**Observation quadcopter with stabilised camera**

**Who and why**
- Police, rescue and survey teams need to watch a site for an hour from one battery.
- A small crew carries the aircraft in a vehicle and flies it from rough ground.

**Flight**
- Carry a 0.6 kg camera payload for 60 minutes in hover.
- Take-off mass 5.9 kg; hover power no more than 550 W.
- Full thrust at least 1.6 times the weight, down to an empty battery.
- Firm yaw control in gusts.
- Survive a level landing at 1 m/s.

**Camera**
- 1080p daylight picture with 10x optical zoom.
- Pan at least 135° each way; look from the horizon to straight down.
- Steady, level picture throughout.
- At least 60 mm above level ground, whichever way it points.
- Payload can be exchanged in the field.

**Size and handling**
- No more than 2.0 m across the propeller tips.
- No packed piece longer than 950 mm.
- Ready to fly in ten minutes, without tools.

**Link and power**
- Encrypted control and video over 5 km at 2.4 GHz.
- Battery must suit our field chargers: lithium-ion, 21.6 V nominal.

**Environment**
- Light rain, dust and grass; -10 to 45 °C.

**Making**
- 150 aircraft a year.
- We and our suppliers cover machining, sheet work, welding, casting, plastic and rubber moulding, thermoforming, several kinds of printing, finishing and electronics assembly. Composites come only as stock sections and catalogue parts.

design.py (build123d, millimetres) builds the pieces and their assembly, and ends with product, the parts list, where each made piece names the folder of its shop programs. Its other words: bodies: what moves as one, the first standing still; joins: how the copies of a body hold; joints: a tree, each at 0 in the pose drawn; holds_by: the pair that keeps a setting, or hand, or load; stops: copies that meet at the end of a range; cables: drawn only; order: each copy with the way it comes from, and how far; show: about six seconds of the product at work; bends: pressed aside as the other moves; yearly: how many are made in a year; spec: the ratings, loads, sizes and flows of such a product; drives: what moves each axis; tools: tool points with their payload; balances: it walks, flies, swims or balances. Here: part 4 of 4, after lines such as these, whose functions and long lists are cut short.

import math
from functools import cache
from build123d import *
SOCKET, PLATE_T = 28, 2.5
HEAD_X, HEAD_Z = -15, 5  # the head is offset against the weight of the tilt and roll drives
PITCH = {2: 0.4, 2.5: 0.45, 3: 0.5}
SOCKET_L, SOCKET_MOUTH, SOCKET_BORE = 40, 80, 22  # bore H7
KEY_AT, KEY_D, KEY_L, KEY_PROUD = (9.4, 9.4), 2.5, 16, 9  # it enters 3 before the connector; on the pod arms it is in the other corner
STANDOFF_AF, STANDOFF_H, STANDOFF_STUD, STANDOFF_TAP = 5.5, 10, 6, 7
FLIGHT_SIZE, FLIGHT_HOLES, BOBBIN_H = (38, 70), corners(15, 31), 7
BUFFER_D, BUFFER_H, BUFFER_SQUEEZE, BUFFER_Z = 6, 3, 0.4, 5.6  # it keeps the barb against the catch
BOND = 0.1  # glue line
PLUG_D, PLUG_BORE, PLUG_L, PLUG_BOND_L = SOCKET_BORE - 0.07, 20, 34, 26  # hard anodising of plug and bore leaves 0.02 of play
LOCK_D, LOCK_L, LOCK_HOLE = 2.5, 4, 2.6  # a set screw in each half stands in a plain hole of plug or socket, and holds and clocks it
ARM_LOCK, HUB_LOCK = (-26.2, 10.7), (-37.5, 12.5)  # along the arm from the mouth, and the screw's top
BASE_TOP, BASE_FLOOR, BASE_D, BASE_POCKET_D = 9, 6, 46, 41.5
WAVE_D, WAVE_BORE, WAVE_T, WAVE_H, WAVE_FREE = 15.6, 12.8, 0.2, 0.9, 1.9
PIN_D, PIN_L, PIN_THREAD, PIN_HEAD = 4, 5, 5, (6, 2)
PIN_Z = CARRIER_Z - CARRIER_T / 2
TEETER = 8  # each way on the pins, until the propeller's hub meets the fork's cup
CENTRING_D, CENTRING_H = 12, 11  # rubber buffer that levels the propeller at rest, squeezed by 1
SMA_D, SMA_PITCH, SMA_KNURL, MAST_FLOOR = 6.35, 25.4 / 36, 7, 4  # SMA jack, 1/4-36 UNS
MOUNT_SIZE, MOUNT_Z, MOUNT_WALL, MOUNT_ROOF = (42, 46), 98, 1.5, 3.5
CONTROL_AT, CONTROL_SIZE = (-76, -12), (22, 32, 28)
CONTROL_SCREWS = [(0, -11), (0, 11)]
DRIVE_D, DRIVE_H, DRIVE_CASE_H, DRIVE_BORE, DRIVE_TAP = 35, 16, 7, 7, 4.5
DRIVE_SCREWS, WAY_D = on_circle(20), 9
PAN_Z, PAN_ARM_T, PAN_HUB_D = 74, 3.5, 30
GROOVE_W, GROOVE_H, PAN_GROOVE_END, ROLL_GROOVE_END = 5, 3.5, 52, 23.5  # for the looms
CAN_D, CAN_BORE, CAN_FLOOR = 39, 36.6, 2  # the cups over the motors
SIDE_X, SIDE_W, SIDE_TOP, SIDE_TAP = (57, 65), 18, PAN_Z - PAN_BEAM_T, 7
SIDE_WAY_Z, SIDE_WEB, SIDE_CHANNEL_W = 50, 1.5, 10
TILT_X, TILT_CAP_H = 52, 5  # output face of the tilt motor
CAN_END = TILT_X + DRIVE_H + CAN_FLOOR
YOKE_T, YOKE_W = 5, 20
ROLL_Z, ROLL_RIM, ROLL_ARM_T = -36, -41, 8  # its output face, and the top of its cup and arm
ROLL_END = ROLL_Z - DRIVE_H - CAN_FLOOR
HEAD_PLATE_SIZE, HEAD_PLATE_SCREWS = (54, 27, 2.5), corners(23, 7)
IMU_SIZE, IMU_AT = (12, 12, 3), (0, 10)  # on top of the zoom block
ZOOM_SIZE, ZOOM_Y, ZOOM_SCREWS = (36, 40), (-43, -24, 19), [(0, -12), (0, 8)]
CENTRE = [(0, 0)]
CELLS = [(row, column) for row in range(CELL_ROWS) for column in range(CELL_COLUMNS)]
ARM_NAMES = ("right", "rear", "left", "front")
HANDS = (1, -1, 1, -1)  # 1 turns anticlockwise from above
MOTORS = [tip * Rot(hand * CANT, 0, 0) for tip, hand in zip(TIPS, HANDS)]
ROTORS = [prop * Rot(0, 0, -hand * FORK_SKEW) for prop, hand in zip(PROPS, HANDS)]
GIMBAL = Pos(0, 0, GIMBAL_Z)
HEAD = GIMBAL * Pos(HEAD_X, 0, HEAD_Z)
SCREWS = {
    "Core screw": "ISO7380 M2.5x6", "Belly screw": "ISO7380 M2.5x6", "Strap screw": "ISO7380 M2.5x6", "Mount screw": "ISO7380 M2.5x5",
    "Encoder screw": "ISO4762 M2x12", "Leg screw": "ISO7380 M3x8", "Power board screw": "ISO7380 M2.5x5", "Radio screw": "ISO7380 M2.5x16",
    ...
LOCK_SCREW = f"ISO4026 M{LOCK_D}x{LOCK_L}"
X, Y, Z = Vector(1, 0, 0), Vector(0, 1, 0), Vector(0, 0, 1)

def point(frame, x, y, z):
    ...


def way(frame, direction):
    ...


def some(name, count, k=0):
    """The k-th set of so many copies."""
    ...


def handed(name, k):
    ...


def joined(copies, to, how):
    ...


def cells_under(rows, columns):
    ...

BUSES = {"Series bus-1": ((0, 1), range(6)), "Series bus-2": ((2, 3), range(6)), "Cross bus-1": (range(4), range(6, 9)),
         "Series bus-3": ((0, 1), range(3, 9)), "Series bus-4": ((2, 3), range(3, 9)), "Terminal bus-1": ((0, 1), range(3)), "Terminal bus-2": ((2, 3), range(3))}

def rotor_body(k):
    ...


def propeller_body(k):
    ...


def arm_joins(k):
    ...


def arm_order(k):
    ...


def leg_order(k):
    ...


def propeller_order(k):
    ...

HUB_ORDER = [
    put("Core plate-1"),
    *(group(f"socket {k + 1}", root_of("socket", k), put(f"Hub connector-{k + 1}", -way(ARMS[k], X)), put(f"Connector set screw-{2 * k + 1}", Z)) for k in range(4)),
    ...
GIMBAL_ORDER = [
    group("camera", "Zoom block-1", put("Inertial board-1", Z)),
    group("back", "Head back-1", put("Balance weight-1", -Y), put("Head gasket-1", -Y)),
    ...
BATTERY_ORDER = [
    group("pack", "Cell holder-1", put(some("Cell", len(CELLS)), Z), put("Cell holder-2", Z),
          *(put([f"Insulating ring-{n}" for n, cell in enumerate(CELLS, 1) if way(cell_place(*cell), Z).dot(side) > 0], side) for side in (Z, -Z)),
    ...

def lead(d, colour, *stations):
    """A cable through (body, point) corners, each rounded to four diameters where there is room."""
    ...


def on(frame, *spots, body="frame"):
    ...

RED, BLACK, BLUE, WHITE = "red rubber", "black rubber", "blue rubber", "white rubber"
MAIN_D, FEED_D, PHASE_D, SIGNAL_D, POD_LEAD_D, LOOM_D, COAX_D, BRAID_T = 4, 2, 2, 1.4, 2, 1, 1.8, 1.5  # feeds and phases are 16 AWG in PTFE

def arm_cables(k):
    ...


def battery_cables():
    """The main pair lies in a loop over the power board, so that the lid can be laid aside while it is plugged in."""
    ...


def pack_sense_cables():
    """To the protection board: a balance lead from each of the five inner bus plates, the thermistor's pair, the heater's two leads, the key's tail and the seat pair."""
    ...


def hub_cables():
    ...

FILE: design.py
def gimbal_cables():
    """Fine looms twist in the hollow shafts, in two layers of three: phases and encoder of each motor, inertial board, zoom block."""
    start, over, groove = CONTROL_AT[0] + CONTROL_SIZE[0] / 2, PAN_Z + DRIVE_H + CAN_FLOOR + 3, GROOVE_H / 2
    pan, yoke, roll, beside = SIDE_TOP + groove, TILT_X - YOKE_T + 1.5 * LOOM_D, ROLL_RIM - ROLL_ARM_T + groove, ZOOM_SIZE[0] / 2 + 6
    layers = [Pos(u, 0, u) for u in (LOOM_D / 2, -LOOM_D / 2)]

    def to_tilt(layer, y):
        return (on(GIMBAL, (start, y, over + layer.position.Z)) + on(GIMBAL * layer, (0, y, over), (0, y, PAN_Z + DRIVE_H - 2))
                + on(GIMBAL * layer, (0, y, PAN_Z + 2), (0, y, pan), (49, y, pan), (49, y, SIDE_WAY_Z), (67, y, SIDE_WAY_Z), (CAN_END + 2, y, 25), (CAN_END + 2, y, 0), body="pan"))

    def to_roll(layer, y):
        return (to_tilt(layer, y) + on(GIMBAL * layer, (TILT_X + 12, y, 0), body="pan") + on(GIMBAL * layer, (TILT_X + 3, y, 0), (yoke, y, 0), (yoke, y, HEAD_Z + roll), body="tilt")
                + on(HEAD * layer, (32, y, roll), (24, y, ROLL_END - 2), (0, y, ROLL_END - 2), body="tilt"))

    def to_head(layer, *end):
        return to_roll(layer, 0) + on(HEAD * layer, (0, 0, ROLL_Z - 12), body="tilt") + on(HEAD * layer, (0, 0, ROLL_Z), (0, 0, -24), (beside, 0, -24), body="roll") + on(HEAD, *end, body="roll")

    top = (ZOOM_SIZE[1] + IMU_SIZE[2]) / 2
    looms = [to_head(layers[0], (beside, IMU_AT[1], top), (IMU_SIZE[0] / 2, IMU_AT[1], top)), to_head(layers[1], (beside, 0, -10), (ZOOM_SIZE[0] / 2, 0, -10))]
    for layer, s in zip(layers, (1, -1)):
        looms += [on(GIMBAL, (start, 2.5 * s, over), (-2.5, 2.5 * s, over), (-2.5, 2.5 * s, PAN_Z + DRIVE_H - 1)),
                  to_tilt(layer, -LOOM_D) + on(GIMBAL, (TILT_X + DRIVE_H - 1, -3, s), body="pan"),
                  to_roll(layer, LOOM_D) + on(HEAD, (s, 3, ROLL_Z - DRIVE_H + 1), body="tilt")]
    return [lead(LOOM_D, BLACK, *loom) for loom in looms]


# Product


def made(folder, material, finish):
    return {"folder": folder, "material": material, "finish": finish}


def bought(name, material, finish, grams, **more):
    return {"bought": name, "material": material, "finish": finish, "grams": grams, **more}


def tapped(points, d, z0, z1):
    return [{"male": False, "d": d, "pitch": PITCH[d], "from": [*p, z0], "to": [*p, z1]} for p in points]


AL, AL_HARD, AL_SHEET = "aluminium 6061-T6", "aluminium 7075-T6", "aluminium 5052-H32"
ANODISED, BRIGHT, DARK, PALE, SLATE = "#1d1f23 anodised", "plain aluminium", "#24272d plastic", "#ececf0 paint", "#525b68 plastic"
OUTRUNNER = "frameless outrunner motor kit 7008, 24 slots 28 poles, 135 KV, 25 V 450 W"
GIMBAL_MOTOR = "hollow-shaft gimbal motor 35 x 16 with bearings and magnetic encoder, 12 V 0.04 N m"
ARM_CONNECTOR = "blind-mate hybrid connector {}, floating contacts: 2 x 30 A, 8 signal, 1 coaxial"
ARM_TUBE = "roll-wrapped carbon tube 25 x 25 x 1, twill over lengthwise plies, 110 GPa, cut to 432 and drilled by its supplier"
RIVET_NUT = bought("blind rivet nut M3, flat head, sheet 0.5-2, stainless", "stainless steel", "stainless steel", 0.9, threads=tapped(CENTRE, 3, -4.5, -8.2))
SMA = {"d": SMA_D, "pitch": SMA_PITCH, "from": [0, 0, 0]}

product = {
    "name": "Observation quadcopter with gimbal camera",
    "yearly": 150,
    "pieces": {
        "Core plate": made("core_plate", AL_HARD, ANODISED),
        "Top strap": made("top_strap", AL, ANODISED),
        "Belly channel": made("belly_channel", AL_SHEET, ANODISED),
        "Arm socket": made("arm_socket", AL, ANODISED),
        "Pod arm socket": made("pod_arm_socket", AL, ANODISED),
        "Hub body": made("hub_body", "PA12", DARK),
        "Hub lid": made("hub_lid", "PA12", PALE),
        "Power board": made("power_board", "FR4", "green plastic"),
        "Flight board": made("flight_board", "FR4", "green plastic"),
        "Leg socket": made("leg_socket", "PA12", DARK),
        "Foot": made("foot", "rubber EPDM", "black rubber"),
        "Battery base": made("battery_base", "PA12", DARK),
        "Battery cover": made("battery_cover", "PA12", PALE),
        "Cell holder": made("cell_holder", "PA12", DARK),
        "Series bus": made("series_bus", "copper", "copper"),
        "Cross bus": made("cross_bus", "copper", "copper"),
        "Terminal bus": made("terminal_bus", "copper", "copper"),
        "Pack pad": made("pack_pad", "foam", "black foam"),
        "Arm plug": made("arm_plug", AL_HARD, ANODISED),
        "Pod arm plug": made("pod_arm_plug", AL_HARD, ANODISED),
        "Motor bracket CCW": made("bracket_ccw", AL, BRIGHT),
        "Motor bracket CW": made("bracket_cw", AL, BRIGHT),
        "Dome CCW": made("dome_ccw", "PA12", DARK),
        "Dome CW": made("dome_cw", "PA12", DARK),
        "Rim": made("rim", "PA12", "#7b8491 plastic"),
        "Motor base": made("motor_base", AL, ANODISED),
        "Motor bell": made("motor_bell", AL_HARD, ANODISED),
        "Motor shaft": made("motor_shaft", "stainless steel 303", "stainless steel"),
        "Shaft collar": made("shaft_collar", "stainless steel 303", "stainless steel"),
        "Bearing spacer": made("bearing_spacer", "stainless steel 303", "stainless steel"),
        "Grip ring": made("grip_ring", AL_HARD, ANODISED),
        "Fork CCW": made("fork_ccw", AL_HARD, ANODISED),
        "Fork CW": made("fork_cw", AL_HARD, ANODISED),
        "Carrier CCW": made("carrier_ccw", AL_HARD, ANODISED),
        "Carrier CW": made("carrier_cw", AL_HARD, ANODISED),
        "Controller cover": made("controller_cover", "PA12", DARK),
        "Heat sink": made("heat_sink", AL, BRIGHT),
        "Controller board": made("controller_board", "FR4", "green plastic"),
        "Antenna bracket": made("antenna_bracket", "PA12", DARK),
        "Pod saddle": made("pod_saddle", "PA12", DARK),
        "Pod": made("pod", "PA12", PALE),
        "Payload mount": made("payload_mount", AL, BRIGHT),
        "Payload shoe": made("payload_shoe", "PA12", DARK),
        "Upper plate": made("upper_plate", AL, ANODISED),
        "Lower plate": made("lower_plate", AL, ANODISED),
        "Keeper": made("keeper", "PA12", "#8c8a86 plastic"),
        "Pan cap": made("pan_cap", AL, ANODISED),
        "Pan arm": made("pan_arm", AL_HARD, ANODISED),
        "Side arm": made("side_arm", AL, ANODISED),
        "Tilt cap": made("tilt_cap", "PA12", DARK),
        "Tilt yoke": made("tilt_yoke", AL, ANODISED),
        "Roll arm": made("roll_arm", AL, ANODISED),
        "Head plate": made("head_plate", AL, ANODISED),
        "Head shell": made("head_shell", "PA12", PALE),
        "Head back": made("head_back", "PA12", PALE),
        "Head gasket": made("head_gasket", "foam", "black foam"),
        "Bezel": made("bezel", AL, ANODISED),
        "Plain tube": bought(ARM_TUBE + ", 3 holes", "carbon fibre", SLATE, 62),
        "Pod tube": bought(ARM_TUBE + ", 7 holes", "carbon fibre", SLATE, 62),
        "Leg": bought("roll-wrapped carbon tube 12 x 1, cut to 345 and drilled by its supplier", "carbon fibre", SLATE, 18.5),
        "Propeller CCW": bought("carbon propeller 28 inch, two blades, CCW", "carbon fibre", "#7d8492 plastic", 62),
        "Propeller CW": bought("carbon propeller 28 inch, two blades, CW", "carbon fibre", "#7d8492 plastic", 62),
        "Stator": bought(OUTRUNNER, "electrical steel M270-35A", "#7f9a5b paint", 68),
        "Winding": bought(OUTRUNNER, "copper", "copper", 36),
        "Magnet ring": bought(OUTRUNNER, "steel", "blackened steel", 56),
        "Bearing outer ring": {"bought": "BEARING 688"},
        "Bearing inner ring": {"bought": "BEARING 688"},
        "Fork post": bought("aluminium round spacer M3 x 12, plain, outside 6", "aluminium", BRIGHT, 0.65),
        "Wave washer": bought(f"wave spring washer for a 16 mm bearing, 15.6 x 12.8 x 0.2, 20 N, free height {WAVE_FREE}", "spring steel", "bright steel", 0.1, flexible=True),
        "Teeter bush": bought("flanged plain bush 4 x 5.5 x 4, flange 9.5, plastic", "PA6", "dark grey plastic", 0.12),
        "Teeter buffer": {"bought": f"FOOT {CENTRING_D}x{CENTRING_H}"},
        "Fork pin": bought("shoulder screw 4 x 5, M3, low head, stainless", "stainless steel", "stainless steel", 1.2,
                           threads=[{"male": True, "d": 3, "pitch": PITCH[3], "from": [0, 0, 0], "to": [0, 0, -PIN_THREAD]}]),
        "Lower standoff": bought("hexagon standoff M3 x 28, female-female, 5.5 across flats, aluminium", "aluminium", BRIGHT, 1.7,
                                 threads=tapped(CENTRE, 3, 0, STANDOFF_TAP) + tapped(CENTRE, 3, SOCKET, SOCKET - STANDOFF_TAP)),
        "Upper standoff": bought("hexagon standoff M3 x 10, male-female, 5.5 across flats, stainless", "stainless steel", "stainless steel", 2,
                                 threads=[*tapped(CENTRE, 3, STANDOFF_H, STANDOFF_H - STANDOFF_TAP), {"male": True, "d": 3, "pitch": PITCH[3], "from": [0, 0, 0], "to": [0, 0, -STANDOFF_STUD]}]),
        **{name: bought(ARM_CONNECTOR.format(half), "PBT-GF30", "yellow plastic", 6, threads=tapped([(x, 0)], LOCK_D, d / 2, top - LOCK_L))
           for name, half, d, (x, top) in (("Hub connector", "socket", SOCKET_BORE - BOND, HUB_LOCK), ("Arm connector", "plug", PLUG_BORE - BOND, ARM_LOCK))},
        "Connector set screw": {"bought": LOCK_SCREW, "finish": "stainless steel"},
        "Main connector": bought("XT90 angled board socket and cable plug, 90 A", "PA6", "yellow plastic", 16),
        "Controller socket": bought("XT30 (2+2) cable socket, 30 A with two signal contacts", "PA6", "black plastic", 1.3),
        "Controller plug": bought("XT30 (2+2) cable plug, 30 A with two signal contacts", "PA6", "black plastic", 1.5),
        "Motor socket": bought("MR30 three-pole cable socket, 30 A", "PA6", "black plastic", 1.1),
        "Motor plug": bought("MR30 three-pole cable plug, 30 A", "PA6", "black plastic", 1.2),
        "Feed connector": bought("XT30 board socket and cable plug, 30 A", "PA6", "yellow plastic", 2),
        "Stop spacer": bought("aluminium round spacer M2.5 x 3, plain, outside 4.5", "aluminium", ANODISED, 0.1),
        "Key dowel": {"bought": f"ISO2338 {KEY_D}x{KEY_L}"},
        "Arm snap button": bought("tube snap button 6 mm, single, for a 20 mm bore", "spring steel", "zinc steel", 3.8, flexible=True),
        "Leg snap button": bought("tube snap button 4 mm, single, for 12 mm tube", "spring steel", "zinc steel", 1.3, flexible=True),
        "Cover rivet nut": RIVET_NUT,
        "Antenna rivet nut": RIVET_NUT,
        "Small grommet": bought("rubber grommet for a 6 mm hole, bore 4, 1 mm panel", "rubber", BLACK, 0.2),
        "Wall grommet": bought("rubber grommet for a 6 mm hole, bore 4, 1.5 mm panel", "rubber", BLACK, 0.2),
        "Belly grommet": bought("rubber grommet for a 10 mm hole, bore 8, 1.5 mm panel", "rubber", BLACK, 0.4),
        **{name: bought(f"ribbed nylon cable bush for a 9 mm hole, bore 7, {length:g} long", "PA6", "black plastic", 0.13)
           for name, length in (("Cup bush", CAN_FLOOR), ("Pan arm bush", PAN_ARM_T), ("Yoke bush", YOKE_T - GROOVE_H), ("Head plate bush", HEAD_PLATE_SIZE[2]))},
        **{name: bought("self-adhesive soft closed-cell foam sealing tape 3 x 3", "foam", "black foam", grams) for name, grams in (("Lid gasket", 0.7), ("Socket seal", 0.1), ("Pack tape", 0.05))},
        "Rail pad": bought("self-adhesive firm urethane foam tape 3 x 1.5 with a slip film", "foam", "black foam", 0.02),
        "Battery buffer": {"bought": f"FOOT {BUFFER_D}x{BUFFER_H}"},
        "Power key": bought("self-adhesive sealed membrane key with four charge lamps, 44 x 16", "PET", DARK, 1),
        "Balance weight": bought("self-adhesive steel balance weight 46 x 19 x 4", "steel", "zinc steel", 27),
        "Controller pad": bought("self-adhesive thermal pad 0.5 mm, insulating", "rubber", "grey rubber", 1.6),
        "Radio pad": bought("silicone thermal gap pad 6 mm", "silicone", "grey rubber", 5),
        "Radio": bought("encrypted 2 x 2 MIMO data and video radio module, 2.4 GHz, 9 to 30 V, 6 W", "aluminium", BRIGHT, 40),
        "Video module": bought("H.265 video compression module, 12 V 3 W", "FR4", "blue plastic", 14),
        "Bobbin": bought("silicone soft mount 6 x 7, two M2 tapped holes", "silicone", "red rubber", 0.5, threads=tapped(CENTRE, 2, 0, 3.1) + tapped(CENTRE, 2, BOBBIN_H, BOBBIN_H - 3.1)),
        "Deck connector": bought("six-blade battery connector with two sense blades, plug, 90 A", "PBT-GF30", "black plastic", 7),
        "Pack connector": bought("six-blade battery connector with two sense blades, floating socket, 90 A", "PBT-GF30", "black plastic", 7),
        "Cell": bought("lithium-ion cell 21700, 3.6 V 5 Ah", "steel", "#3f9d86 plastic", 68),
        "Insulating ring": bought("self-adhesive fish-paper ring 20.5 x 12 x 0.3", "card", "#5f7a5a plastic", 0.07),
        "Film heater": bought("self-adhesive polyimide film heater 24 V 25 W with thermostat and thermal fuse", "PET", "#c9812a plastic", 6),
        "Protection board": bought("6S battery protection board (BMS) 80 A with on/off input, precharge, balancer, gauge, fuse, thermistor and heater output", "FR4", "green plastic", 30),
        "Antenna": bought("dipole antenna 2.4 GHz 5 dBi, SMA", "ABS", "#1c1f25 plastic", 20, threads=[{**SMA, "male": False, "to": [0, 0, 7]}]),
        "Antenna jack": bought("SMA jack, knurled press-in, 50 ohm", "brass", "brass", 3, threads=[{**SMA, "male": True, "to": [0, 0, 6]}]),
        "Satellite receiver": bought("GNSS receiver module with helix antenna and compass, 5 V 0.5 W", "FR4", "#2c5a3a plastic", 22),
        "Damper": bought("silicone gimbal damping ball 13 mm, for 6 mm holes", "silicone", BLACK, 1),
        "Gimbal controller": bought("three-axis brushless gimbal controller in its case, 12 V 1.5 A", "ABS", "#1c1f25 plastic", 22, threads=tapped(CONTROL_SCREWS, 2.5, 0, DRIVE_TAP)),
        "Payload plug": bought("keyed 20-way plug with pull tab", "PA6", "#55584e plastic", 3),
        "Gimbal motor case": bought(GIMBAL_MOTOR, "aluminium", ANODISED, 27, threads=tapped(DRIVE_SCREWS, 2.5, 0, -DRIVE_TAP)),
        "Gimbal motor rotor": bought(GIMBAL_MOTOR, "aluminium", ANODISED, 20, threads=tapped(DRIVE_SCREWS, 2.5, -DRIVE_H, DRIVE_TAP - DRIVE_H)),
        "Inertial board": bought("six-axis inertial sensor module, 3.3 V", "FR4", "green plastic", 1),
        "Zoom block": bought("zoom camera block 1080p, 10 x optical, 12 V 3 W", "aluminium", "#2a2a2c plastic", 90, threads=tapped(ZOOM_SCREWS, 2, -ZOOM_SIZE[1] / 2, 4 - ZOOM_SIZE[1] / 2)),
        "Window": bought("coated optical glass window 48 x 1.5", "glass", "#23262c clear", 7),
        "Window seal": {"bought": "ORING 44x2.5"},
        "Shoe nut": {"bought": "ISO4032 M2.5"},
        **{name: {"bought": "INSERT M3x6"} for name in ("Leg insert", "Battery insert")},
        "Bezel insert": {"bought": "INSERT M2x3"},
        **{name: {"bought": "INSERT M2.5x4"} for name in ("Hub insert", "Head insert")},
        **{name: {"bought": size, "finish": "stainless steel"} for name, size in SCREWS.items()},
    },
    "bodies": {
        "frame": ["Core plate-1"],  # with the lower plate and the flight board, which float on rubber
        **{f"{name} rotor": rotor_body(k) for k, name in enumerate(ARM_NAMES)},
        **{f"{name} propeller": propeller_body(k) for k, name in enumerate(ARM_NAMES)},
        "pan": ["Gimbal motor rotor-1", "Pan arm-1", "Pan arm bush-1", "Side arm-1", "Cup bush-2", "Wall grommet-2", "Tilt cap-1", "Gimbal motor case-2", *some("Pan rotor screw", 4), *some("Side arm screw", 2), *some("Tilt case screw", 4)],
        "tilt": ["Gimbal motor rotor-2", "Tilt yoke-1", "Yoke bush-1", "Roll arm-1", "Cup bush-3", "Tilt cap-2", "Gimbal motor case-3", *some("Tilt rotor screw", 4), *some("Yoke screw", 2), *some("Roll case screw", 4)],
        "roll": ["Gimbal motor rotor-3", "Head plate-1", "Head plate bush-1", "Head shell-1", "Head back-1", "Head gasket-1", "Balance weight-1", "Window-1", "Window seal-1", "Bezel-1", "Zoom block-1", "Inertial board-1",
                 *some("Zoom block screw", 2), *(copy for name in ("Roll rotor screw", "Head plate screw", "Head insert", "Head screw", "Bezel insert", "Bezel screw") for copy in some(name, 4))],
    },
    # The snaps of battery, payload, arms and legs are latches that a finger frees, and the plugs hold by their contacts
    "joins": [
        *(join for k in range(4) for join in arm_joins(k)),
        *joined(some("Hub insert", 8), "Hub body-1", "press"), ["Lid gasket-1", "Hub body-1", "glue"], *([f"Socket seal-{n}", f"Pod arm socket-{n}", "glue"] for n in (1, 2)),
        *joined(["Main connector-1", *some("Feed connector", 5)], "Power board-1", "solder"),
        *joined(["Deck connector-1", *some("Lid screw", 4)], "Hub lid-1", "glue"),  # bedded in non-setting sealant, which shuts the lid's holes
        *joined(some("Battery insert", 4), "Battery cover-1", "press"), ["Battery base-1", "Hub lid-1", "snap"], ["Battery buffer-1", "Hub lid-1", "glue"],
        *joined(some("Rail pad", 4), "Battery base-1", "glue"), *joined(some("Pack tape", 2), "Cell holder-1", "glue"), ["Power key-1", "Battery cover-1", "glue"],
        *(join for holder in some("Cell holder", 2) for join in joined(some("Cell", len(CELLS)), holder, "glue")),
        *([ring, cell, "glue"] for ring, cell in zip(some("Insulating ring", len(CELLS)), some("Cell", len(CELLS)))),
        *(join for bus, cells in BUSES.items() for join in joined(cells_under(*cells), bus, "weld")),
        ["Film heater-1", "Series bus-3", "glue"], ["Pack pad-1", "Film heater-1", "glue"], ["Protection board-1", "Pack pad-1", "glue"],
        ["Payload shoe-1", "Payload mount-1", "snap"], ["Payload plug-1", "Gimbal controller-1", "press"],
        *joined(some("Damper", 4), "Upper plate-1", "snap"), *joined(some("Damper", 4), "Lower plate-1", "snap"),
        *joined(some("Head insert", 4) + some("Bezel insert", 4), "Head shell-1", "press"), ["Inertial board-1", "Zoom block-1", "glue"],
        ["Window-1", "Head shell-1", "glue"], ["Balance weight-1", "Head back-1", "glue"],
        ["Cup bush-1", "Pan cap-1", "press"], ["Cup bush-2", "Side arm-1", "press"], ["Cup bush-3", "Roll arm-1", "press"], ["Pan arm bush-1", "Pan arm-1", "press"],
        ["Yoke bush-1", "Tilt yoke-1", "press"], ["Head plate bush-1", "Head plate-1", "press"],
        ["Belly grommet-1", "Belly channel-1", "snap"], ["Wall grommet-1", "Payload mount-1", "snap"], ["Wall grommet-2", "Side arm-1", "snap"],
    ],
    "joints": [
        *({"name": f"{name} rotor", "type": "hinge", "on": "frame", "moves": f"{name} rotor", "at": motor.position, "axis": way(motor, Z)} for name, motor in zip(ARM_NAMES, MOTORS)),
        *({"name": f"{name} teeter", "type": "hinge", "on": f"{name} rotor", "moves": f"{name} propeller", "at": point(rotor, 0, 0, PIN_Z), "axis": way(rotor, X),
           "range": [-TEETER, TEETER], "holds_by": "load"} for name, rotor in zip(ARM_NAMES, ROTORS)),
        {"name": "pan", "type": "hinge", "on": "frame", "moves": "pan", "at": point(GIMBAL, 0, 0, PAN_Z), "axis": Z, "range": [-150, 150]},
        {"name": "tilt", "type": "hinge", "on": "pan", "moves": "tilt", "at": point(GIMBAL, TILT_X, 0, 0), "axis": X, "range": [-90, 90]},
        {"name": "roll", "type": "hinge", "on": "tilt", "moves": "roll", "at": point(HEAD, 0, 0, ROLL_Z), "axis": Z, "range": [-85, 85]},
    ],
    "stops": [{"joint": f"{name} teeter", "at": end, "between": [handed("Propeller", k), handed("Fork", k)]} for k, name in enumerate(ARM_NAMES) for end in (-TEETER, TEETER)],
    "bends": [[f"Teeter buffer-{k + 1}", handed("Propeller", k)] for k in range(4)],
    "drives": [
        # 135 rpm/V is 0.071 N m/A: 11 A rated; the controller limits it to 17 A, which the propeller takes at 1,900 rpm and 16.6 V
        *({"joint": f"{name} rotor", "by": [f"Stator-{k + 1}", f"Magnet ring-{k + 1}"], "rated": 0.8, "peak": 1.2, "speed": 11400} for k, name in enumerate(ARM_NAMES)),
        *({"joint": name, "by": [f"Gimbal motor case-{n}", f"Gimbal motor rotor-{n}"], "rated": 0.04, "peak": 0.1, "speed": 120} for n, name in enumerate(("pan", "tilt", "roll"), 1)),
    ],
    "tools": [{"on": "Payload mount-1", "at": point(GIMBAL, 0, 0, MOUNT_Z), "payload_kg": 0.6}],  # an estimate: the gimbal as drawn, or a mapping camera in its place
    "balances": True,
    # Supply rails
    #   21.6 V (18 to 25.2), 25 A in hover, 70 A peak: cells, sleeved braids, protection board, blade connector, 10 AWG pair, XT90 and shunt of the power board
    #   21.6 V, 17 A peak to each arm: XT30 on the power board, arm connector, twisted 16 AWG pair, XT30 (2+2), shunt of the controller board
    #   21.6 V, 0.3 A: 1 A fuse on the power board, to the radio
    #   12 V, 3 A: converter and 2.5 A fuse on the power board, XT30, payload plug: gimbal controller 1.5 A, zoom block 0.25 A and video module 0.25 A
    #   5 V, 1 A: converter on the power board, by the only seven-way JST GH lead to the flight board (3.3 V) and through it to both satellite receivers
    # Drives and sensors
    #   Rotor motors: three phase leads and an MR30 from their controller boards, sensorless; the throttle comes from the flight board by two contacts of each arm connector
    #   Satellite receivers and compasses: a six-core lead (5 V, serial pair, I2C pair, ground) from the flight board, by six contacts of the pod arms' connectors
    #   Pan, tilt and roll motors with their encoders, inertial board and zoom block: looms from the gimbal controller through the hollow shafts; the video module levels the horizon
    #   Antennas: coaxial leads from the radio through the pod arms' connectors
    # Starting: the pack's blades are dead until it is seated and its key is held; the protection board then precharges the rail, and the motors sound the arming tones
    # Stopping: the rotors stop on disarm or when the throttle signal is lost; holding the key again cuts every rail
    "cables": [*battery_cables(), *pack_sense_cables(), *hub_cables(), *(cable for k in range(4) for cable in arm_cables(k)), *gimbal_cables()],
    "order": [*HUB_ORDER, *(step for k in range(4) for step in arm_order(k)), *GIMBAL_ORDER, *(step for k in range(4) for step in leg_order(k)),
              *BATTERY_ORDER, *(step for k in range(4) for step in propeller_order(k))],
    "show": [{"move": {**{f"{name} rotor": hand * 720 * n for name, hand in zip(ARM_NAMES, HANDS)}, **{f"{name} teeter": teeter for name in ARM_NAMES}, "pan": pan, "tilt": tilt, "roll": roll},
              "seconds": 1.5, "steady": True} for n, (pan, tilt, roll, teeter) in enumerate(((-80, 30, 20, 3), (0, 85, -45, -3), (80, 30, 45, 3), (0, 0, 0, 0)), 1)],
    "spec": {"grams": 5900, "volts": 21.6, "watts": 550, "run_hours": 1, "hot": {"Film heater-1": 40},
             # full thrust of each rotor, 30 N at 1,900 rpm or 1.8 times its share of the weight, with 5 N for a gust
             "loads": [{"on": handed("Motor bracket", k), "newtons": 35, "way": way(motor, Z), "at": point(motor, 0, 0, BASE_TOP)} for k, motor in enumerate(MOTORS)]},
}
